**Hinged-lid test socket for small leadless chips**

**Who needs it**
- Labs and small chip makers that program 20-pad QFN chips and burn them in, many sockets to a board.
- Operators load chips by hand, all day, with tweezers or a vacuum pen.

**What it must take**
- JEDEC MO-220 type QFN: body 3.0 ±0.1 mm square, 0.5 to 1.2 mm thick.
- 20 pads at 0.4 mm pitch, 0.3 to 0.5 mm long. The exposed centre pad must be grounded.

**What it must fit**
- A 1.6 mm test board with plated holes for soldering. Hole centres must be at least 1.0 mm apart.
- A board grid of 22 mm side to side and 40 mm front to back. An open lid must not touch the next socket.
- At most 22 mm above the board when shut.

**Use**
- The lid opens by itself to at least 90°.
- Closing and release each take one finger and at most 15 N, with any chip in the range.
- Tweezers must not be able to bend the contacts of an empty socket easily.
- At most 100 milliohm per pad, over 4,000 loadings.
- Burn-in in dry oven air at 125 °C; rated for −40 to 150 °C.
- The soldered board is washed once, and the liquid must drain from under the socket.

**Business**
- 20,000 sockets a year.
- Middle-priced: sockets wear out and are replaced, but a bad contact costs the user a good chip.

**Maker**
- A maker of small precision connectors.
- The tool room holds ±0.02 mm only on small ground inserts, so faces that need it must be few.
- Assembly is by hand at a bench, with small presses.

The designer's answer:

### What the chip and the board ask for

The chip's thickness varies by 0.7 mm, yet every contact should bend by the same amount. The pads lie 0.4 mm apart, but the board wants 1.0 mm between holes. These two conflicts shape the socket.

I take 0.135 N per contact. Twenty contacts need 2.7 N, a bought ground probe 0.3 N, and the springs under the chip's seat 3.6 N. The lid must therefore press with more than 6.6 N on the thinnest chip.

Heights below are measured from the top of the base, with z upward.

### Four choices

| Question | Taken | Alternative | Why it loses |
|---|---|---|---|
| Contacts | flat blades that bend in their own plane | 20 spring probes | their tails would leave at 0.4 mm pitch, too close for the board |
| Way to the board | blades fan out, tails in two rows | parallel blades, tails in two rows | tails in one row stand 0.8 mm apart; the board needs 1.0 |
| Chip seat | a nest plate that sinks 0.35 mm | a fixed pocket | tips would stand 0.3 mm above the seat, open to tweezers |
| Pressing | a sprung pad in the lid | a solid boss | set for a 0.5 mm chip, it would drive a 1.2 mm chip 0.7 mm too far |

### A contact 0.13 mm thick

Each blade is one piece from tip to tail. Its arm runs under the pocket, then arches up to the tip's level, which keeps the sideways wipe to an estimated 0.06 mm.

- **Force:** the arm is about 5.1 mm long, 0.28 mm deep and 0.13 mm thick, and gives 1.45 mm/N. The upright behind it adds 0.75 mm/N. A bend of 0.3 mm over 2.2 mm/N gives 0.135 N.
- **Stress:** 0.135 N × 4.5 mm over 0.13 × 0.3²/6 mm³ is about 310 MPa, and some 15 % more inside the bend. Hard beryllium copper yields near 750 MPa.
- **Resistance of the metal:** 14 mm × 7.7×10⁻⁵ Ω·mm / 0.037 mm² is about 29 milliohm.

The blades fan from 0.4 mm pitch at the tips to 1.0 mm at the heels. The closest tails are then 1.3 mm apart.

### A nest that hides the tips and sets their bend

Four springs hold the empty nest up, with its seat 0.05 mm above the tips. Their 0.25 mm wire gives 0.58 N/mm each, and they are fitted 1.2 mm short. Together they press with 2.8 N, and with 3.6 N once the nest has sunk. With a chip under the shut lid it sinks 0.35 mm and lands on a shelf in the base. This hard stop fixes the bend at 0.3 mm, whatever the chip's thickness.

The pocket is 3.13 mm square, with a funnel above it and reliefs for tweezers on all four sides; a vacuum pen reaches the chip from above. Only the four cut corners of the nest guide it, with about 0.06 mm of play each way, so only these guides, the pocket, the tip slots and the base's comb need ground inserts. Four snap legs hold it in the base. The legs bend 0.23 mm on entry: 1.5 × 1.1 × 0.23 / 6.4² is a strain of 0.9 %.

### A pad that absorbs 0.7 mm of chip

The pad hangs by slotted lugs on a cross pin. It can rise 1.15 mm and rock 2°. Four springs of 0.3 mm wire give 0.97 N/mm each and are fitted 2.2 mm short, so the preload is 8.5 N. Fitted only 1.4 mm short, they would press the thinnest chip with 6.0 N, too little to hold the nest down.

With the lid pressed home, a 0.5 mm chip lifts the pad 0.4 mm and a 1.2 mm chip lifts it 1.1 mm. At 1.1 mm the force is 4 × 0.97 × 3.3 = 12.8 N. Each wire then bears 8 × 3.2 × 2.3 / (π × 0.3³), about 690 MPa, or 820 MPa with the coil's curvature. Spring-hard 304 this thin yields in torsion near 1,000 MPa.

Once the finger lets go, the lid rises until the hooks bear. Hook gap and pin play let it rise about 0.24 mm over the chip. The thinnest chip still lifts the pad 0.16 mm, and the force is about 9.2 N against the 6.6 N needed.

### Hinge and latch

The chip's load sits 9.9 mm from the hinge and the hooks 18 mm from it, so 12.8 N would load the latch with 12.8 × 9.9 / 18 = 7.0 N. Once the lid has risen, the pad gives 11.9 N and the hinge spring 6 N·mm, together 6.9 N at the latch; I reckon with 7.0 N. The hooks overlap their catches by 0.8 mm and clear them by about 0.7 mm at the full 12° swing.

The load passes up to 1.0 mm inboard of the latch pin, which tends to open the hooks with 7.0 N·mm. Two latch springs of 2.6 N, 2.9 mm above the pin, hold them with 15 N·mm.

The hinge spring has ten coils of 0.4 mm wire, at about 3.4 N·mm per radian. Shut, it is wound by 104° and gives 6 N·mm. The lid's weight gives well under 1 N·mm.

### Materials and processes

| Piece | Material | Process | What that asks of the shape |
|---|---|---|---|
| Base, nest plate, lid, pressure pad, latch | PEI | injection moulding with side cores | draft on deep walls, hollow backs, short fine cores |
| 20 contacts | beryllium copper, gold over nickel | progressive stamping | flat blades, webs wider than the strip is thick |
| Hinge spring | stainless spring steel 301 | wire coiling and bending | room on its pin, since it winds tighter |
| Nest, pad and latch springs | stainless steel 304 | coiling | seats at both ends |
| Three pins | stainless steel 304 | cut wire, rolled knurl | chamfered ends |

PEI softens above 200 °C, well clear of the oven. PEEK would also do, but costs more. At 400,000 contacts a year, a progressive die pays for itself.

The ground probe is bought: 1.0 mm barrel, solder tail, 0.3 N. It presses into a plain bore in the base.

### Order of assembly

1. Press the 20 contacts into the base by their heels, then the probe.
2. Set in the nest springs and snap the nest down. Its slots flare to 0.37 mm below, so they catch a tip that stands 0.12 mm off.
3. Lay in the hinge spring.
4. Fit pad springs, pad and pad pin to the lid, then latch springs, latch and latch pin.
5. Bring the lid to the base and press in the hinge pin.

No screws or glue are needed. Two pegs of unequal size key the socket to the board and enter it 0.8 mm before the tails.

### Check against the brief

- **Chip thickness 0.5 to 1.2 mm:** shown at nominal sizes only. The pad uses 1.1 of its 1.15 mm, so the moulding tolerances must be added up before release, and the lugs' slots lengthened if 0.05 mm is too little. The first mouldings must be measured.
- **Every pad touched:** met for a centred chip. The tip bears at about 1.33 mm from centre. With chip and nest pushed fully aside, the inner end of a 0.3 mm pad comes to 1.325 mm on one side, which leaves almost no margin. On the other side of a 2.9 mm body the outer end comes to 1.275 mm, and the tip, bearing 0.05 mm further out, catches only the pad's edge. Sideways, 0.115 mm of play in the pocket and 0.02 mm in the tip slot leave 0.03 mm of overlap on a pad 0.2 mm wide. No tip position suits both ends, so the play must shrink before release, by closer guides and a second nest plate with a smaller pocket for small bodies. All cases are then to be tested.
- **Centre pad grounded:** met, by the probe, which the chip presses in by 0.3 of its 0.6 mm.
- **Hole spacing 1.0 mm:** met, 1.3 mm at the closest pair.
- **Grid 22 × 40 mm:** met. The socket is 19 mm wide and takes 34.8 mm front to back with the lid open, because the lid leans 13 mm behind the base.
- **Height 22 mm:** met, 18.7 mm.
- **Lid opens to 90°:** met by calculation; the stop is at 104°, and at 90° the spring still gives 0.8 N·mm, while the lid's weight helps.
- **Closing at most 15 N:** met by calculation near the lid's front edge. With the thickest chip, (12.8 × 9.9 + 6) / 17 is 8 N, and sliding the hooks down their ramps adds an estimated 2 N, so about 10 N in all. It passes 15 N if the finger presses less than about 11 mm from the hinge, so the lid needs a finger mark at its front edge, which isn't in the model yet.
- **Release at most 15 N:** met by calculation near the latch's upper edge. The springs hold with 19 N·mm by the time the hooks leave their ledges. With friction of 0.4 under the hooks, (19 + 0.4 × 7.0 × 7) / 4.2 is about 9 N. Less than 2.6 mm above the pin it takes over 15 N, so the latch needs such a mark near its upper edge too.
- **Tips safe from tweezers:** partly met. The tips lie 0.05 mm below the seat while the nest is up, and its springs hold it there with 4 × 0.58 × 1.2 = 2.8 N. Springs of 0.2 mm wire, fitted 0.8 mm short, would hold it with only 0.7 N. A push firmer than 2.8 N on the empty nest still sinks it and exposes the tips. Before the design is released, trials must show that tweezers don't sink the nest easily. If they do, the nest and pad springs must both be strengthened further; closing, at about 10 N, leaves some room for that.
- **100 milliohm over 4,000 loadings:** to be tested.
- **125 °C, rated −40 to 150 °C:** the materials bear it. The contacts will lose some force in the heat, perhaps down to 0.11 N, and so will the pad springs, which can spare 2.6 of their 9.2 N; both to be tested.
- **Draining:** 0.5 mm stand-offs leave a gap under the base; to be tested. Ketones and chlorinated solvents craze PEI and must stay out of the wash.
- **Middle price:** not costed; the tools, the gold and the hand assembly of 40 pieces must be priced before release.

Two more weak spots remain. The hinge has no damper, so the operator must ease the lid up or it may throw the chip out; it needs a damper or a weaker spring. Worn contacts cannot be changed one by one; the whole socket is unsoldered. The brief allows for that, since worn sockets are replaced.

design.py (build123d, millimetres) builds the pieces and their assembly, and ends with product, the parts list, where each made piece names the folder of its shop programs. Its other words: bodies: what moves as one, the first standing still; joins: how the copies of a body hold; joints: a tree, each at 0 in the pose drawn; after: joints that move first; flexible: thin and springy; stops: copies that meet at the end of a range; followers: pushed along until they touch; springs: their two ends; order: each copy with the way it comes from, and how far; show: about six seconds of the product at work; stands: false if it is held, hung or bolted down; mounted: what a wall, door or bench holds; part_of: the larger machine; yearly: how many are made in a year; spec: the ratings, loads, sizes and flows of such a product; turn: leaves its place by turning.

FILE: design.py
from math import asin, atan2, cos, degrees, radians, sin, sqrt, tan

from build123d import *


# All sizes hold for the shut socket: origin over the chip, level with the top of the base,
# x along the hinge, y toward the latch. Points of a side profile are (y, z).
WIDTH, REAR = 19, -11.6
FRONT = 10.2
DRAFT, PLAY = 0.6, 0.12
SLOPE = tan(radians(DRAFT))
PIN_D, PIN_SEAT, PIN_BORE = 1.2, 1.19, 1.4  # a fine straight knurl, 0.02 proud, cuts into one seat of each pin

# Chip face: JEDEC MO-220 type QFN, 3 +-0.1 mm square, 0.5 to 1.2 mm thick, 20 pads 0.3 to 0.5 mm long at 0.4 mm
# Pocket, tip slots, comb and the nest's guides need ground mould inserts that hold +-0.02.
CHIP, PITCH, ROW, TIP_R = 3, 0.4, 5, 1.35  # the tips stand under the middle of the shortest pad
POCKET = CHIP + 0.13  # takes the largest chip, and keeps the smallest over the tips
MOUTH, SEAT_Z, SEAT_WALL, RELIEF = 4.4, -1.6, 0.4, (5.2, 1.3)

# Base
BOTTOM_Z, HEEL, RIM_BREAK, CHEEK_X = -10.3, 2.1, 0.3, 6
STANDOFF, FOOT_X, FOOT_Y = 0.5, 6.5, 5.2
RECESS, RECESS_ARM, SHELF_Z = 16.8, 12.6, -3.15
SIDE_NOTCH, FRONT_NOTCH, BROW_Y, BROW_Z = 6.9, 9.6, 9.05, -1.7
CATCH_X, CATCH_Y, CATCH_Z, RAMP_Y, SILL_Z = 7, 8.5, -3.5, 7.4, -6.8
WELL, WELL_CUT, COMB_BAY, FLOOR_Z, GROOVE_Z = 14.6, 1.9, (15.6, 5.6), -7.6, -8.2
COMB_SEAT_Z = GROOVE_Z + 2.8
CORINGS = [(-7.6, -8), (7.6, -8)]
PEGS = [(-7.6, 7.5, 1.5), (7.6, 7.5, 1.2)]  # x, y and diameter; unequal, to key the board

# Nest plate
NEST, NEST_T, NEST_CUT, NEST_BEVEL, NEST_TRAVEL = 15.8, 2.8, 2.5, 0.7, 0.35
NEST_PLAY = 0.06  # at the mouth of the four corner guides
TAB_Y, TAB_D = 8.4, 1.5
WINDOW, WINDOW_AT, BRIDGE = (0.9, 1.6), (6.35, 5.25), 0.5
INDEX_Y, NEST_FIELD, NEST_FIELD_X = -3.1, (1.3, 6.8, 0.15), -6.7
TICK, TICK_AT = (0.2, 0.9, 0.1), (-3.9, 0.5)
FLUTE = (0.5, 0.34)
NEST_FLOOR_Z, BAY, BAY_Z = SEAT_Z - 1, (3.4, 6.9), -1.1
LEG_X, LEG_T, LEG_TIP, LEG_ROOT_R, LEG_Z, BARB, BARB_Z = 5.5, 1.1, 1, 0.35, -9.8, 0.35, -9

# The arm arches up to the tip's level, so that the tip wipes only 0.06 inward and stays on its pad.
STRIP, SLOT, COMB_SLOT, COMB_PITCH, REACH = 0.13, 0.17, 0.15, 1, 7.1
TIP_Z, TIP_W, HEEL_Z = SEAT_Z - 0.05, 0.2, SHELF_Z - 0.2
WIPE_ROOM, SLOT_L, END_SLOT_L, SLOT_LEAD = 0.28, 0.8, 0.52, 0.1
KNEE_Z, ARCH_Z, ARCH, ARM_W, SPINE, FOOT_W = -3.05, -1.6, (2.2, 3), (0.26, 0.3), (5.1, 5.45), 0.9
TAILS, TAIL_W, TAIL_Z = (4.6, 3.1), 0.3, -12.7  # staggered, for a 1.6 mm board
TOE, STEM, STEM_HOLE, STEM_BITE, STEM_L = TAILS[1] - 0.7, REACH - 0.5, 0.6, 0.06, 1.5
PLUNGER_D, PLUNGER_HOLE = 0.45, 0.6
PROBE_D, PROBE_TOP, PROBE_TRAVEL, PROBE_GUIDE = 1, -3.4, 0.6, 1.5

# Lid
HINGE, OPEN, KNUCKLE_R, KNUCKLE_X = (-9.9, -1.8), 104, 1.8, 3
LID_H, LID_REAR, LID_WALL_Y, LID_R, EDGE_R = 8.2, -7, 6.8, 1.2, 0.3
EAR_X, EAR_Z = 6.7, 1.7
RIM_RELIEF = 0.15  # at the hinge end, so that the lid lands by the latch
STEP_Z, HOLLOW, ROOF_Z, PIN_BOSS_R = 2.35, (14, 9.2), 6.5, 1.7

# Pressure pad
PAD, PAD_Z, PAD_T, PAD_PIN = (16.6, 10.7), 0, 1.1, (0, 3.4)
BOSS, BOSS_EDGE_R, VENT_D = 2.4, 0.25, 0.8
BOSS_Z = SEAT_Z - 0.25
PAD_NOTCH, PAD_NOTCH_X, PAD_FIELD, PAD_FIELD_X = (2.4, 1.4), 6, (1.2, 5, 0.1), -6.1
PAD_PIN_L, PAD_TRAVEL, PAD_ROCK, LUG_X, LUG_T, LUG_R = 17.4, 1.15, 2, 5.6, 1.2, 1.75

# Latch
LATCH_PIN, LATCH_SWING, LATCH_TOP = (8.7, 3.3), 12, 8.4
HOOK_X, HOOK_Y, NOSE_Y, HOOK_TIP_Z, SHOULDER_Z, APRON_Z = 7.3, 8.8, 7.7, -4.85, 1.1, -1.3
HOOK_GAP = 0.25  # under the catch, with the lid pressed home
HOOK_LEAD = 0.4  # chamfer that steers each hook into its notch
SQUARE, SQUARE_Z = 1.2, 4.9

# Hinge spring: the legs' directions are angles from +y toward +z
COIL_WIRE, COIL_R, COIL_PITCH, COILS = 0.4, 1.15, 0.48, 10
LID_LEG, LID_LEG_ANGLE = 3.4, 31
BASE_LEG, BASE_LEG_ANGLE = 3.4, -60
WRAP = 360 * COILS + 180 + BASE_LEG_ANGLE - LID_LEG_ANGLE - OPEN
COIL_L = COIL_PITCH * WRAP / 360

# Compression springs and their seats
NEST_SPRING = dict(wire=0.25, outer=2.2, active_coils=8, free_length=7.8, fitted_length=6.6)
PAD_SPRING = dict(wire=0.3, outer=2.6, active_coils=6, free_length=7.6, fitted_length=5.4)
LATCH_SPRING = dict(wire=0.3, outer=2.2, active_coils=5, free_length=4.65, fitted_length=3.4)
NEST_SEATS = [(x, y) for x in (-3.2, 3.2) for y in (-3.2, 3.2)]
PAD_SEATS = [(x, y) for x in (-3.2, 3.2) for y in (-2.9, 2.9)]
LATCH_SEATS, LATCH_SEAT_Y = [(-3.5, 6.2), (3.5, 6.2)], 9.1

UP = (Align.CENTER, Align.CENTER, Align.MIN)
DOWN = (Align.CENTER, Align.CENTER, Align.MAX)


def contact_places(along=0, first=0, step=1):
    """A place on each contact's line, `along` from its tip, with x along the blade."""
    row = [i - ROW // 2 for i in range(first, ROW, step)]
    fan = [Pos(TIP_R, i * PITCH) * Rot(Z=degrees(atan2(i * (COMB_PITCH - PITCH), REACH))) for i in row]
    return [Rot(Z=side) * blade * Pos(along, 0) for side in (0, 90, 180, 270) for blade in fan]


def from_hinge(angle, along, aside):
    """The point that lies `along` from the hinge in a direction, and `aside` to the left of it."""
    c, s = cos(radians(angle)), sin(radians(angle))
    return HINGE[0] + along * c - aside * s, HINGE[1] + along * s + aside * c


def across(x0, x1, *points):
    """A side profile, extruded from x0 to x1."""
    with BuildPart() as prism:
        with BuildSketch(Plane.YZ.offset(x0)):
            Polygon(*points, align=None)
        extrude(amount=x1 - x0, dir=(1, 0, 0))
    return prism.part


def downward(z):
    """A sketch plane for what is sunk from above."""
    return Plane((0, 0, z), x_dir=(-1, 0, 0), z_dir=(0, 0, -1))


def both_sides(solid):
    return [solid, solid.mirror(Plane.YZ)]


def octagon(size, cut):
    with BuildSketch() as sketch:
        Rectangle(size, size)
        chamfer(sketch.vertices(), cut)
    return sketch.sketch


def flared_slot(length, width, end_z, neck_z, mouth_z):
    """A blade's slot along x: parallel from its end to its neck, then opening into a lead-in."""
    wall = [(width / 2, end_z), (width / 2, neck_z), (width / 2 + SLOT_LEAD, mouth_z)]
    return across(-length / 2, length / 2, *wall, *[(-y, z) for y, z in reversed(wall)])


def make_base():
    half, waist_z = WIDTH / 2, BOTTOM_Z + HEEL
    with BuildPart() as base:
        with BuildSketch(Plane.YZ) as side:
            Polygon((REAR + HEEL, BOTTOM_Z), (FRONT, BOTTOM_Z), (FRONT, waist_z),
                    (FRONT - (BROW_Z - waist_z) * SLOPE, BROW_Z), (BROW_Y, BROW_Z), (BROW_Y, 0),
                    (REAR - waist_z * SLOPE, 0), (REAR, waist_z), align=None)
            fillet(side.vertices().sort_by_distance((REAR, 0))[0], KNUCKLE_R)
        extrude(amount=half, both=True)
        rim = base.faces().filter_by(Axis.X).edges().filter_by_position(Axis.Z, waist_z, 0)
        chamfer(rim.filter_by_position(Axis.Y, REAR, 0), RIM_BREAK)
        # Catches: a ramp for each hook, with a square ledge under it
        catch = across(CATCH_X, half, (RAMP_Y, 0), (CATCH_Y, CATCH_Z + 0.3), (CATCH_Y, CATCH_Z), (RAMP_Y, CATCH_Z),
                       (RAMP_Y, SILL_Z), (FRONT, SILL_Z), (FRONT, 0))
        add(both_sides(catch), mode=Mode.SUBTRACT)
        # Recess whose corners guide the nest, the notches in its rim, and the gap for the knuckles
        with BuildSketch(downward(0)):
            add(octagon(NEST + 2 * PLAY, NEST_CUT + 2 * PLAY - NEST_PLAY * sqrt(2)))
            Rectangle(RECESS, RECESS_ARM)
            Rectangle(RECESS_ARM, NEST + 2 * PLAY)
            Rectangle(WIDTH + 1, SIDE_NOTCH)
            with Locations((0, TAB_Y)):
                Rectangle(FRONT_NOTCH, 0.9)
                Circle(TAB_D / 2 + PLAY)
            with Locations((0, REAR)):
                Rectangle(2 * CHEEK_X, 8)
        extrude(amount=-SHELF_Z, taper=DRAFT, mode=Mode.SUBTRACT)
        with Locations((0, BROW_Y, BROW_Z)):
            Box(FRONT_NOTCH + PLAY, 3, 2, align=UP, mode=Mode.SUBTRACT)
        with BuildSketch(downward(SHELF_Z)):  # well for the contacts; the nest lands on its rim
            add(octagon(WELL, WELL_CUT))
            Rectangle(*COMB_BAY)
            Rectangle(*COMB_BAY, rotation=90)
        extrude(amount=SHELF_Z - FLOOR_Z, taper=DRAFT, mode=Mode.SUBTRACT)
        # Slope that stops the open lid, and the seat of the hinge spring's leg
        stop, root = (from_hinge(OPEN, -KNUCKLE_R, aside) for aside in (3, -1.8))
        add(across(-CHEEK_X, CHEEK_X, stop, root, (stop[0], root[1])), mode=Mode.SUBTRACT)
        top, end = (from_hinge(BASE_LEG_ANGLE, along, -COIL_R - COIL_WIRE / 2) for along in (0, BASE_LEG + 0.4))
        add(across(COIL_L / 2 - 0.5, COIL_L / 2 + 0.6, top, end, (end[0] + 0.3, end[1]), (end[0] + 0.3, top[1])),
            mode=Mode.SUBTRACT)
        # A close slot holds each contact upright by its foot and heel; it flares at floor and comb
        start = TOE - PLAY
        for end, neck_z, mouth_z in ((REACH + 0.05, COMB_SEAT_Z, SHELF_Z), (STEM - STEM_HOLE / 2, FLOOR_Z - 0.2, FLOOR_Z)):
            with Locations(*contact_places((start + end) / 2)):
                add(flared_slot(end - start, COMB_SLOT, GROOVE_Z, neck_z, mouth_z), mode=Mode.SUBTRACT)
        # Spring seats, the probe's boss, and the holes for stems and tails
        with Locations(*[(*seat, GROOVE_Z) for seat in NEST_SEATS]):
            Cylinder(NEST_SPRING["outer"] / 2 + PLAY, FLOOR_Z - GROOVE_Z, align=UP, mode=Mode.SUBTRACT)
        with Locations((0, 0, GROOVE_Z)):
            Cone(1.7, 1.6, 2.8, align=UP)
            Cylinder(PROBE_D / 2, 3, align=UP, mode=Mode.SUBTRACT)
        with BuildSketch(Plane.XY.offset(GROOVE_Z)):
            with Locations((0, 0), *contact_places(STEM), *contact_places(TAILS[0], 0, 2), *contact_places(TAILS[1], 1, 2)):
                Circle(STEM_HOLE / 2)
        extrude(amount=BOTTOM_Z - GROOVE_Z, mode=Mode.SUBTRACT)
        # Holes for the nest's legs, each with a ledge for the barbs
        for z, width, outer_x in ((FLOOR_Z, 1.5, LEG_X + PLAY), (BARB_Z, 1, LEG_X + BARB + 0.3)):
            with BuildSketch(downward(z)), GridLocations(2 * outer_x - width, 2 * WINDOW_AT[1], 2, 2):
                Rectangle(width, WINDOW[1] + PLAY)
            extrude(amount=3, mode=Mode.SUBTRACT)
        with BuildSketch(Plane.XY.offset(BOTTOM_Z)):  # leaves four stand-offs
            Rectangle(WIDTH, 2 * FOOT_Y)
            Rectangle(2 * FOOT_X, -2 * REAR)
        extrude(amount=STANDOFF, mode=Mode.SUBTRACT)
        with Locations(*[(*place, BOTTOM_Z) for place in CORINGS]):
            Cone(0.8, 0.7, 5.5, align=UP, mode=Mode.SUBTRACT)
        for x, y, diameter in PEGS:  # they enter the board before the tails do
            with Locations((x, y, TAIL_Z - 0.4)):
                Cone(diameter / 2 - 0.03, diameter / 2, BOTTOM_Z - TAIL_Z + 0.4, align=UP)
                Cone(diameter / 2 - 0.25, diameter / 2 - 0.03, 0.4, align=DOWN)
        with Locations(Plane.YZ * Pos(HINGE)):
            Hole(PIN_SEAT / 2)
    return base.part


def make_nest():
    edge = NEST / 2
    with BuildPart() as nest:
        for plane, height in ((Plane.XY.offset(SEAT_Z), -SEAT_Z), (downward(SEAT_Z), SEAT_Z + NEST_T)):
            with BuildSketch(plane):  # drafted both ways from the level of the seat
                add(octagon(NEST, NEST_CUT))
            extrude(amount=height, taper=DRAFT)
        bevel = across(-edge, edge, (edge - NEST_BEVEL, 0), (edge, SEAT_Z), (edge, 0))
        add([bevel, bevel.mirror(Plane.XZ)], mode=Mode.SUBTRACT)
        # Bays for the contacts' arms, shallow under the pocket
        for start, z in ((0, NEST_FLOOR_Z), (BAY[0], BAY_Z)):
            flank = [(r, 0.9 + r / 6) for r in (start, BAY[1])]
            with BuildSketch(Plane.XY.offset(-NEST_T)), PolarLocations(0, 4):
                Polygon(*[(r, -w) for r, w in flank], *reversed(flank), align=None)
            extrude(amount=z + NEST_T, taper=DRAFT, mode=Mode.SUBTRACT)
        with BuildSketch(Plane.XY.offset(-NEST_T)):
            with GridLocations(NEST, COMB_PITCH, 2, ROW):  # flutes over the comb
                Rectangle(*FLUTE)
            with Locations(*NEST_SEATS):
                Circle(NEST_SPRING["outer"] / 2 + PLAY)
        extrude(amount=SEAT_Z + NEST_T, taper=DRAFT, mode=Mode.SUBTRACT)
        with BuildSketch(downward(SEAT_Z)), Locations((0, (edge + TAB_Y) / 2)):  # tab that keys the nest in the base
            SlotCenterToCenter(TAB_Y - edge, TAB_D, rotation=90)
        extrude(amount=SEAT_Z + NEST_T, taper=DRAFT)
        # Chip pocket with its funnel and tweezer reliefs
        with BuildSketch():
            Rectangle(MOUTH, MOUTH)
        with BuildSketch(Plane.XY.offset(SEAT_Z + SEAT_WALL)):
            Rectangle(POCKET, POCKET)
        loft(ruled=True, mode=Mode.SUBTRACT)
        with BuildSketch(Plane.XY.offset(SEAT_Z)):
            Rectangle(POCKET, POCKET)
        extrude(amount=SEAT_WALL, mode=Mode.SUBTRACT)
        with BuildSketch(downward(0)):
            Rectangle(*RELIEF)
            Rectangle(*RELIEF, rotation=90)
        extrude(amount=-SEAT_Z, taper=DRAFT, mode=Mode.SUBTRACT)
        # Tip slots, with a lead-in from below, and the probe's hole; the slots at the rows' ends stop at the pocket's wall
        for i in range(ROW):
            length = END_SLOT_L if i in (0, ROW - 1) else SLOT_L
            with Locations(*contact_places(length / 2 - WIPE_ROOM, i, ROW)):
                add(flared_slot(length, SLOT, SEAT_Z, NEST_FLOOR_Z + 0.25, NEST_FLOOR_Z), mode=Mode.SUBTRACT)
        Hole(PLUNGER_HOLE / 2)
        with Locations((0, 0, SEAT_Z)), PolarLocations(TIP_R - PITCH, 4), GridLocations(0, PITCH, 1, ROW - 2):
            Box(PITCH, SLOT, 0.1, align=DOWN, mode=Mode.SUBTRACT)  # the middle slots run on as shallow grooves
        # Bridged windows, the index notch, the field for the size mark and the tick that orients the chip
        with GridLocations(2 * WINDOW_AT[0], 2 * WINDOW_AT[1], 2, 2):
            Box(*WINDOW, BRIDGE, align=DOWN, mode=Mode.SUBTRACT)
        with BuildSketch(downward(0)), GridLocations(2 * WINDOW_AT[0], 2 * WINDOW_AT[1], 2, 2):
            Rectangle(*WINDOW)
            Rectangle(WINDOW[0], BRIDGE, mode=Mode.SUBTRACT)
        extrude(amount=-SEAT_Z, taper=DRAFT, mode=Mode.SUBTRACT)  # blind, clear of the legs' roots
        with BuildSketch(), Locations((edge, INDEX_Y)):
            SlotOverall(2.6, 1)
        extrude(amount=-NEST_T, mode=Mode.SUBTRACT)
        for place, size in (((NEST_FIELD_X, 0), NEST_FIELD), (TICK_AT, TICK)):
            with Locations(place):
                Box(*size, align=DOWN, mode=Mode.SUBTRACT)
        leg = nest_leg()
        add(both_sides(leg) + both_sides(leg.mirror(Plane.XZ)))
    return nest.part


def nest_leg():  # tapered snap leg with a round root; it bends 0.23, a strain of 0.9 %
    back, flare = LEG_X - LEG_T, LEG_ROOT_R + 0.02
    with BuildPart() as leg:
        with BuildSketch(Plane.XZ) as side:
            Polygon((LEG_X, -NEST_T), (LEG_X + flare, -NEST_T), (LEG_X, 0.2 - NEST_T), (back - flare, -NEST_T),
                    (back, -NEST_T), (LEG_X - LEG_TIP, LEG_Z), (LEG_X, LEG_Z), (LEG_X + BARB, BARB_Z - 0.2),
                    (LEG_X + BARB, BARB_Z), (LEG_X, BARB_Z), align=None)
            fillet([side.vertices().sort_by_distance((x, -NEST_T))[0] for x in (back, LEG_X)], LEG_ROOT_R)
        extrude(amount=NEST, both=True)
        near, far = (WINDOW_AT[1] + way * WINDOW[1] / 2 for way in (-1, 1))
        add(across(0, NEST, (near, SEAT_Z), (near + PLAY, LEG_Z), (far - PLAY, LEG_Z), (far, SEAT_Z)), mode=Mode.INTERSECT)
    return leg.part


def contact_edges(tail):
    """The blade's corners as (along, z, radius): from the knee to the tail, on to the heel, and back over the tip."""
    post, foot_z = TIP_W / 2, GROOVE_Z + FOOT_W
    (low, high), (root, back), (thin, thick) = ARCH, SPINE, ARM_W
    neck, barb = STEM_HOLE / 2 - 0.05, STEM_HOLE / 2 + STEM_BITE
    pin = [(neck, GROOVE_Z), (neck, GROOVE_Z - STEM_L), (TAIL_W / 2, BOTTOM_Z + 0.2), (TAIL_W / 2, TAIL_Z + 0.3), (post, TAIL_Z)]
    stem = [(neck, GROOVE_Z), (neck, GROOVE_Z - 0.4), (barb, GROOVE_Z - 0.45), (STEM_HOLE / 2, GROOVE_Z - 0.8),
            (STEM_HOLE / 2, GROOVE_Z - 1.2), (TAIL_W / 2, GROOVE_Z - STEM_L)]
    inner = [(-post, KNEE_Z - thin, 0.3), (low + thin / 2, KNEE_Z - thin, 0.6), (high + thick / 2, ARCH_Z - thick, 0.5),
             (root, ARCH_Z - thick, 0.6), (root, foot_z, 0.5), (TOE, foot_z, 0.3), (TOE, GROOVE_Z, 0.2),
             *[(tail - w, z, 0) for w, z in pin]]
    outer = [*[(tail + w, z, 0) for w, z in reversed(pin)], *[(STEM - w, z, 0) for w, z in stem],
             *[(STEM + w, z, 0) for w, z in reversed(stem)], (REACH, GROOVE_Z, 0.1), (REACH, HEEL_Z, 0)]
    upper = [(back, HEEL_Z, 0.2), (back, ARCH_Z, 0.9), (high, ARCH_Z, 0.8), (low, KNEE_Z, 0.3), (post, KNEE_Z, 0.1),
             (post, TIP_Z, STRIP / 2), (-post, TIP_Z, STRIP / 2)]
    return inner, outer, upper


def make_contact(tail):  # pressed in by the shoulder of its heel, straight over the barbed stem
    corners = sum(contact_edges(tail), [])
    with BuildPart() as contact:
        with BuildSketch(Plane.XZ) as blade:
            Polygon(*[corner[:2] for corner in corners], align=None)
            for x, z, radius in corners:
                if radius:
                    fillet(blade.vertices().sort_by_distance((x, z))[0], radius)
        extrude(amount=STRIP / 2, both=True)
    return contact.part


def make_lid():
    half, lean = WIDTH / 2, LID_H * SLOPE
    throat, back = HINGE[0] + KNUCKLE_R, HINGE[0] - KNUCKLE_R
    with BuildPart() as lid:
        with BuildSketch(Plane.YZ) as side:
            Polygon((LID_REAR, RIM_RELIEF), (SIDE_NOTCH / 2, 0), (HOOK_Y, 0), (HOOK_Y, EAR_Z), (FRONT - PLAY, EAR_Z),
                    (FRONT - PLAY - lean, LID_H), (LID_REAR + lean, LID_H), align=None)
            fillet(side.vertices().sort_by_distance((LID_REAR, LID_H))[0], LID_R)
            fillet(side.vertices().sort_by_distance((FRONT, LID_H))[0], 0.5)
        extrude(amount=half, both=True)
        fillet(lid.faces().filter_by(Axis.X).edges().filter_by_position(Axis.Z, 2 * EAR_Z, 2 * LID_H), EDGE_R)
        add(across(-EAR_X, EAR_X, (LID_WALL_Y, 0), (FRONT, 0), (FRONT, LID_H), (LID_WALL_Y, LID_H)), mode=Mode.SUBTRACT)
        # Knuckles on their arms
        with BuildSketch(Plane.YZ.offset(KNUCKLE_X), Plane.YZ.offset(PLAY - CHEEK_X)) as arm:
            with BuildLine():
                Polyline((throat, HINGE[1]), (throat, HINGE[1] / 2), (LID_REAR - 0.4, 2 * RIM_RELIEF),
                         (LID_REAR + 0.5, 2 * RIM_RELIEF), (LID_REAR + 0.5, 5), (back, 1.4), (back, HINGE[1]))
                CenterArc(HINGE, KNUCKLE_R, 180, 180)
            make_face()
            fillet(arm.vertices().sort_by_distance((throat, HINGE[1] / 2))[0], 1.2)
        extrude(amount=CHEEK_X - PLAY - KNUCKLE_X)
        # Ledge on which the hinge spring's leg bears
        lip, root = (from_hinge(LID_LEG_ANGLE, LID_LEG + more, COIL_R + COIL_WIRE / 2) for more in (-0.8, 1.2))
        add(across(-KNUCKLE_X, KNUCKLE_X, lip, root, (root[0], 3.5), (lip[0], 2)))
        Box(PAD[0] + 3 * PLAY, PAD[1] + 3 * PLAY, STEP_Z, align=UP, mode=Mode.SUBTRACT)
        # Hollow behind the pad, bosses round the pad pin, spring spigots and the latch springs' seats
        with BuildSketch(Plane.XY.offset(STEP_Z)):
            RectangleRounded(*HOLLOW, 1)
        extrude(amount=ROOF_Z - STEP_Z, taper=DRAFT, mode=Mode.SUBTRACT)
        with BuildSketch(Plane.YZ.offset(HOLLOW[0] / 2), Plane.YZ.offset(-half)), Locations(PAD_PIN):
            Circle(PIN_BOSS_R)
        extrude(amount=half - HOLLOW[0] / 2)
        with Locations(*[(*seat, ROOF_Z) for seat in PAD_SEATS]):
            Cone(0.8, 0.95, 1, align=DOWN)
        with BuildSketch(Plane.XZ.offset(-LATCH_SEAT_Y)), Locations(*LATCH_SEATS):
            Circle(LATCH_SPRING["outer"] / 2 + PLAY)
        extrude(amount=LATCH_SPRING["fitted_length"], mode=Mode.SUBTRACT)
        for centre, diameter in ((HINGE, PIN_BORE), (PAD_PIN, PIN_SEAT), (LATCH_PIN, PIN_SEAT)):
            with Locations(Plane.YZ * Pos(centre)):
                Hole(diameter / 2)
        with Locations(*[Plane.YZ.offset(x) * Pos(PAD_PIN) for x in (-half, half)]):
            Cylinder(0.85, WIDTH - PAD_PIN_L, mode=Mode.SUBTRACT)
    return lid.part


def make_pad():
    back_z = PAD_Z + PAD_T
    with BuildPart() as pad:
        with BuildSketch(Plane.XY.offset(PAD_Z)):
            Rectangle(*PAD)
            with GridLocations(2 * PAD_NOTCH_X, PAD[1] - PAD_NOTCH[1], 2, 2):
                Rectangle(*PAD_NOTCH, mode=Mode.SUBTRACT)
            with Locations((PAD[0] / 2, 0)):
                SlotOverall(1.6, 1.1, mode=Mode.SUBTRACT)
        extrude(amount=PAD_T)
        with Locations((PAD_FIELD_X, 0, PAD_Z)):  # field for the size mark
            Box(*PAD_FIELD, align=UP, mode=Mode.SUBTRACT)
        with Locations((0, 0, PAD_Z)):
            Box(BOSS, BOSS, PAD_Z - BOSS_Z, align=DOWN)
        chamfer(pad.edges(Select.LAST).group_by(Axis.Z)[-1], 0.25)
        fillet(pad.edges().group_by(Axis.Z)[0], BOSS_EDGE_R)
        Hole(VENT_D / 2)
        # Hollows in the back, which clear the lid's pin bosses
        with BuildSketch(Plane.YZ.offset(LUG_X + LUG_T), Plane.YZ.offset(-PAD[0] / 2)):
            with Locations((0, PAD_PIN[1] - PAD_TRAVEL + 0.25)):
                Circle(PIN_BOSS_R + 0.3)
        extrude(amount=PAD[0] / 2 - LUG_X - LUG_T, mode=Mode.SUBTRACT)
        # Slotted lugs, on which the pad rocks and lifts, and spring spigots
        with BuildSketch(Plane.YZ.offset(LUG_X), Plane.YZ.offset(-LUG_X - LUG_T)):
            Polygon((-LUG_R - 0.2, back_z), (LUG_R + 0.2, back_z), (LUG_R, PAD_PIN[1]), (-LUG_R, PAD_PIN[1]), align=None)
            with Locations(PAD_PIN):
                Circle(LUG_R)
            with Locations((0, PAD_PIN[1] - PAD_TRAVEL / 2)):
                SlotOverall(PIN_D + PAD_TRAVEL, PIN_D + 2 * PLAY, rotation=90, mode=Mode.SUBTRACT)
        extrude(amount=LUG_T)
        with Locations(*[(*seat, back_z) for seat in PAD_SEATS]):
            Cone(0.95, 0.8, 1, align=UP)
    return pad.part


def make_latch():
    inner_y, apron_y, face_z = LID_WALL_Y + 2 * PLAY, BROW_Y + PLAY, CATCH_Z - HOOK_GAP
    swing = radians(LATCH_SWING)
    tail_y = LATCH_PIN[0] + (LID_WALL_Y - LATCH_PIN[0] + (LATCH_TOP - LATCH_PIN[1]) * sin(swing)) / cos(swing)
    apron = [(apron_y, PLAY), (apron_y, APRON_Z), (FRONT, APRON_Z)]
    with BuildPart() as latch:
        with BuildSketch(Plane.YZ) as side:
            Polygon((inner_y, 0.5), (HOOK_Y, PLAY), *apron, (FRONT, LATCH_TOP), (tail_y, LATCH_TOP),
                    (inner_y, LATCH_PIN[1]), align=None)
            fillet(side.vertices().sort_by_distance((FRONT, LATCH_TOP))[0], 0.4)
        extrude(amount=EAR_X - PLAY, both=True)
        add(across(-WIDTH / 2, WIDTH / 2, (HOOK_Y, PLAY), *apron, (FRONT, SHOULDER_Z), (HOOK_Y, SHOULDER_Z)))
        with BuildSketch(Plane.YZ.offset(HOOK_X), Plane.YZ.offset(-WIDTH / 2)) as hook:
            Polygon((FRONT, SHOULDER_Z), (HOOK_Y, SHOULDER_Z), (HOOK_Y, face_z), (NOSE_Y, face_z),
                    (NOSE_Y, face_z - 0.35), (HOOK_Y - 0.2, HOOK_TIP_Z), (FRONT, HOOK_TIP_Z), align=None)
            fillet(hook.vertices().group_by(Axis.Y)[0], 0.4)
        extrude(amount=WIDTH / 2 - HOOK_X)
        with BuildSketch(Plane.XZ), Locations((-HOOK_X, HOOK_TIP_Z), (HOOK_X, HOOK_TIP_Z)):
            RegularPolygon(HOOK_LEAD, 4)
        extrude(amount=-FRONT, mode=Mode.SUBTRACT)
        with Locations(Plane.YZ * Pos(LATCH_PIN)):
            Hole(PIN_BORE / 2)
        with Locations((0, FRONT, SQUARE_Z)):  # square recess in the finger face
            Box(SQUARE, SQUARE, SQUARE, mode=Mode.SUBTRACT)
        with BuildSketch(Plane.XZ.offset(-LATCH_SEAT_Y)), Locations(*LATCH_SEATS):
            Circle(LATCH_SPRING["outer"] / 2 + 2 * PLAY)
        extrude(amount=3, mode=Mode.SUBTRACT)
    return latch.part


def hinge_spring_points():
    """Tip and root of the base's leg, and tip of the lid's leg, with the lid open."""
    return ([Vector(COIL_L / 2, *from_hinge(BASE_LEG_ANGLE, along, -COIL_R)) for along in (BASE_LEG, 0)]
            + [Vector(-COIL_L / 2, *from_hinge(LID_LEG_ANGLE + OPEN, LID_LEG, COIL_R))])


def make_hinge_spring():
    centre, root = Vector(COIL_L / 2, *HINGE), hinge_spring_points()[1]
    coil = Plane(centre, x_dir=root - centre, z_dir=(-1, 0, 0)) * Helix(COIL_PITCH, COIL_L, COIL_R)
    with BuildPart() as spring:
        with BuildLine() as path:
            leg = Line(coil @ 0 - (coil % 0) * BASE_LEG, coil @ 0)
            add(coil)
            Line(coil @ 1, coil @ 1 + (coil % 1) * LID_LEG)
        with BuildSketch(Plane(leg @ 0, z_dir=leg % 0)):
            Circle(COIL_WIRE / 2)
        sweep(path=path.wire())
    return spring.part


def make_spring(wire, outer, fitted_length, **_):
    with BuildPart() as spring:
        Cylinder(outer / 2, fitted_length, align=UP)
        Hole(outer / 2 - wire)
    return spring.part


def make_pin(length):
    with BuildPart() as pin:
        Cylinder(PIN_D / 2, length, align=UP)
        chamfer(pin.edges().filter_by(GeomType.CIRCLE), PIN_D / 10)
    return pin.part


def make_probe_barrel():
    with BuildPart() as barrel:
        with Locations((0, 0, GROOVE_Z)):
            Cylinder(PROBE_D / 2, PROBE_TOP - GROOVE_Z, align=UP)
            Cylinder(0.2, GROOVE_Z - TAIL_Z, align=DOWN)
            Cone(PROBE_D / 2, PROBE_D / 2 + 0.05, 0.4, align=UP)  # press-fit barb
        with Locations((0, 0, PROBE_TOP)):
            Hole(PLUNGER_D / 2 + 0.02, PROBE_GUIDE + PROBE_TRAVEL)
    return barrel.part


def make_probe_plunger():
    with BuildPart() as plunger:
        with Locations((0, 0, TIP_Z)):
            Cylinder(PLUNGER_D / 2, TIP_Z - PROBE_TOP + PROBE_GUIDE, align=DOWN)
        fillet(plunger.edges().sort_by(Axis.Z)[-1], 0.2)
    return plunger.part


SWUNG = Pos(0, *HINGE) * Rot(X=OPEN) * Pos(0, *HINGE).inverse()
heel = Vector(0, REAR + HEEL, BOTTOM_Z)
span = (SWUNG * Pos(0, LID_REAR + (LID_H - LID_R) * SLOPE + LID_R, LID_H - LID_R)).position - heel
TILT = degrees(atan2(span.Z, -span.Y) - asin(LID_R / span.length))
BASE = Rot(X=TILT) * Pos(-heel)
LID = BASE * SWUNG


def at(frame, *point):
    return list((frame * Pos(*point)).position)


def way(frame, *direction):
    return list((frame * Pos(*direction)).position - frame.position)


def copies(name, count):
    return [f"{name}-{i + 1}" for i in range(count)]


if __name__ == "__main__":
    outer_contact, inner_contact = (make_contact(tail) for tail in TAILS)
    nest_spring, pad_spring, latch_spring = (make_spring(**s) for s in (NEST_SPRING, PAD_SPRING, LATCH_SPRING))
    assembly = Compound(children=[
        BASE * make_base(),  # Base-1
        *[BASE * place * outer_contact for place in contact_places(first=0, step=2)],  # Outer contact
        *[BASE * place * inner_contact for place in contact_places(first=1, step=2)],  # Inner contact
        BASE * make_probe_barrel(),  # Probe barrel-1
        BASE * make_probe_plunger(),  # Probe plunger-1
        *[BASE * Pos(*seat, GROOVE_Z) * nest_spring for seat in NEST_SEATS],  # Nest spring
        BASE * make_nest(),  # Nest plate-1
        BASE * make_hinge_spring(),  # Hinge spring-1
        BASE * Pos(-WIDTH / 2, *HINGE) * Rot(Y=90) * make_pin(WIDTH),  # Hinge pin-1
        LID * make_lid(),  # Lid-1
        *[LID * Pos(*seat, PAD_Z + PAD_T) * pad_spring for seat in PAD_SEATS],  # Pad spring
        LID * make_pad(),  # Pressure pad-1
        LID * Pos(-PAD_PIN_L / 2, *PAD_PIN) * Rot(Y=90) * make_pin(PAD_PIN_L),  # Pad pin-1
        *[LID * Pos(x, LATCH_SEAT_Y, z) * Rot(X=90) * latch_spring for x, z in LATCH_SEATS],  # Latch spring
        LID * make_latch(),  # Latch-1
        LID * Pos(-WIDTH / 2, *LATCH_PIN) * Rot(Y=90) * make_pin(WIDTH),  # Latch pin-1
    ])

RESIN = {"material": "PEI", "finish": "#38383a plastic"}
GOLD = {"material": "beryllium copper", "finish": "gold"}
WIRE = {"material": "stainless steel 304", "finish": "stainless steel"}  # springs spring-hard, pins drawn to 600 MPa yield
PROBE = {"bought": "spring probe 1.0 mm with solder tail, gold plated, 0.3 N, 2 A", "material": "brass C360", "finish": "gold"}
OUTER, INNER = copies("Outer contact", 12), copies("Inner contact", 8)
X = [1, 0, 0]

product = {
    "name": "QFN20 clamshell test socket",
    "yearly": 20000,
    "pieces": {
        "Base": {"folder": "base", **RESIN},
        "Nest plate": {"folder": "nest_plate", **RESIN},
        "Lid": {"folder": "lid", **RESIN},
        "Pressure pad": {"folder": "pressure_pad", **RESIN},
        "Latch": {"folder": "latch", **RESIN},
        "Outer contact": {"folder": "outer_contact", "flexible": True, **GOLD},
        "Inner contact": {"folder": "inner_contact", "flexible": True, **GOLD},
        "Hinge spring": {"folder": "hinge_spring", **WIRE, "material": "stainless spring steel 301"},
        "Nest spring": {"folder": "nest_spring", **WIRE},
        "Pad spring": {"folder": "pad_spring", **WIRE},
        "Latch spring": {"folder": "latch_spring", **WIRE},
        "Hinge pin": {"folder": "pivot_pin", **WIRE},
        "Latch pin": {"folder": "pivot_pin", **WIRE},
        "Pad pin": {"folder": "pad_pin", **WIRE},
        "Probe barrel": PROBE,
        "Probe plunger": PROBE,
    },
    "bodies": {
        "base": ["Base-1"],
        "nest": ["Nest plate-1"],
        "plunger": ["Probe plunger-1"],
        "lid": ["Lid-1", "Pad pin-1", "Latch pin-1", *copies("Pad spring", 4), *copies("Latch spring", 2)],
        "pad": ["Pressure pad-1"],
        "latch": ["Latch-1"],
    },
    "joins": [*[[copy, "Base-1", "press"] for copy in (*OUTER, *INNER, "Probe barrel-1", "Hinge pin-1")],
              ["Pad pin-1", "Lid-1", "press"], ["Latch pin-1", "Lid-1", "press"],
              ["Nest plate-1", "Base-1", "snap"]],  # snapped in, the nest is captive but still slides
    "joints": [
        {"name": "lid", "type": "hinge", "on": "base", "moves": "lid", "at": at(BASE, 0, *HINGE), "axis": X,
         "range": [-OPEN, 0], "after": {"latch": LATCH_SWING}},
        {"name": "latch", "type": "hinge", "on": "lid", "moves": "latch", "at": at(LID, 0, *LATCH_PIN), "axis": X,
         "range": [0, LATCH_SWING]},
        {"name": "pad", "type": "turn-slide", "on": "lid", "moves": "pad", "at": at(LID, 0, *PAD_PIN),
         "axis": way(LID, 0, 0, 1), "about": X, "range": {"slide": [0, PAD_TRAVEL], "turn": [-PAD_ROCK, PAD_ROCK]}},
        {"name": "nest", "type": "slide", "on": "base", "moves": "nest", "at": at(BASE, 0, 0, SEAT_Z),
         "axis": way(BASE, 0, 0, -1), "range": [0, NEST_TRAVEL]},
        {"name": "probe", "type": "slide", "on": "base", "moves": "plunger", "at": at(BASE, 0, 0, PROBE_TOP),
         "axis": way(BASE, 0, 0, -1), "range": [0, PROBE_TRAVEL]},
    ],
    "stops": [
        *[{"joint": "lid", "at": a, "between": ["Lid-1", "Base-1"]} for a in (-OPEN, 0)],
        *[{"joint": "latch", "at": a, "between": ["Latch-1", "Lid-1"]} for a in (0, LATCH_SWING)],
        *[{"joint": "pad.slide", "at": s, "between": ["Pressure pad-1", "Pad pin-1"]} for s in (0, PAD_TRAVEL)],
        *[{"joint": "nest", "at": s, "between": ["Nest plate-1", "Base-1"]} for s in (0, NEST_TRAVEL)],
    ],
    "followers": [{"joint": "nest", "between": ["Nest plate-1", "Pressure pad-1"], "toward": -1}],
    "springs": [
        {"copy": "Hinge spring-1", "from": ["base", at(BASE, *hinge_spring_points()[0])],
         "to": ["lid", at(BASE, *hinge_spring_points()[-1])]},
        *[{"copy": copy, "from": ["base", at(BASE, *seat, GROOVE_Z)], "to": ["nest", at(BASE, *seat, SEAT_Z)]}
          for copy, seat in zip(copies("Nest spring", 4), NEST_SEATS)],
        *[{"copy": copy, "from": ["pad", at(LID, *seat, PAD_Z + PAD_T)], "to": ["lid", at(LID, *seat, ROOF_Z)]}
          for copy, seat in zip(copies("Pad spring", 4), PAD_SEATS)],
        *[{"copy": copy, "from": ["latch", at(LID, x, LATCH_SEAT_Y, z)],
           "to": ["lid", at(LID, x, LATCH_SEAT_Y - LATCH_SPRING["fitted_length"], z)]}
          for copy, (x, z) in zip(copies("Latch spring", 2), LATCH_SEATS)],
    ],
    "order": [
        {"put": ["Base-1"]},
        {"put": OUTER, "from": way(BASE, 0, 0, 1), "travel": 15},
        {"put": INNER, "from": way(BASE, 0, 0, 1), "travel": 15},
        {"put": ["Probe barrel-1", "Probe plunger-1"], "from": way(BASE, 0, 0, 1), "travel": 15},
        {"put": copies("Nest spring", 4), "from": way(BASE, 0, 0, 1), "travel": 10},
        {"put": ["Nest plate-1"], "from": way(BASE, 0, 0, 1), "travel": 10},
        {"put": ["Hinge spring-1"], "from": way(BASE, 0, 0, 1), "travel": 10},
        {"group": "lid", "steps": [
            {"put": ["Lid-1"]},
            {"put": copies("Pad spring", 4), "from": way(LID, 0, 0, -1), "travel": 12},
            {"put": ["Pressure pad-1"], "from": way(LID, 0, 0, -1), "travel": 12},
            {"put": ["Pad pin-1"], "from": X, "travel": 22},
            {"put": copies("Latch spring", 2), "from": way(LID, 0, 1, 0), "travel": 10},
            {"put": ["Latch-1"], "from": way(LID, 0, 1, 0), "travel": 10},
            {"put": ["Latch pin-1"], "from": X, "travel": 22}]},
        {"put": ["@lid"], "from": way(BASE, 0, -1, 0.5), "travel": 20},
        {"put": ["Hinge pin-1"], "from": X, "travel": 22},
    ],
    "show": [
        {"move": {"lid": 14 - OPEN}, "seconds": 1.5},
        {"move": {"lid": -OPEN, "latch": LATCH_SWING}, "seconds": 0.8},
        {"move": {"latch": 0}, "seconds": 0.3},
        {"move": {"latch": 0}, "seconds": 1.2},
        {"move": {"latch": LATCH_SWING}, "seconds": 0.7},
        {"move": {"lid": 0}, "seconds": 1.2},
        {"move": {"latch": 0}, "seconds": 0.3},
    ],
    "stands": False,
    "mounted": ["Base-1"],
    "part_of": "burn-in board",
    "spec": {"mates": [["Nest plate-1", "QFN20 3x3 pocket", at(BASE, 0, 0, SEAT_Z), way(BASE, 0, 0, 1)],
                       ["Base-1", "through-hole board 1.6", at(BASE, 0, 0, BOTTOM_Z), way(BASE, 0, 0, -1)]],
             "loads": [{"joint": "latch", "newtons": 20}], "range_c": [-40, 150], "grams": 7},
}
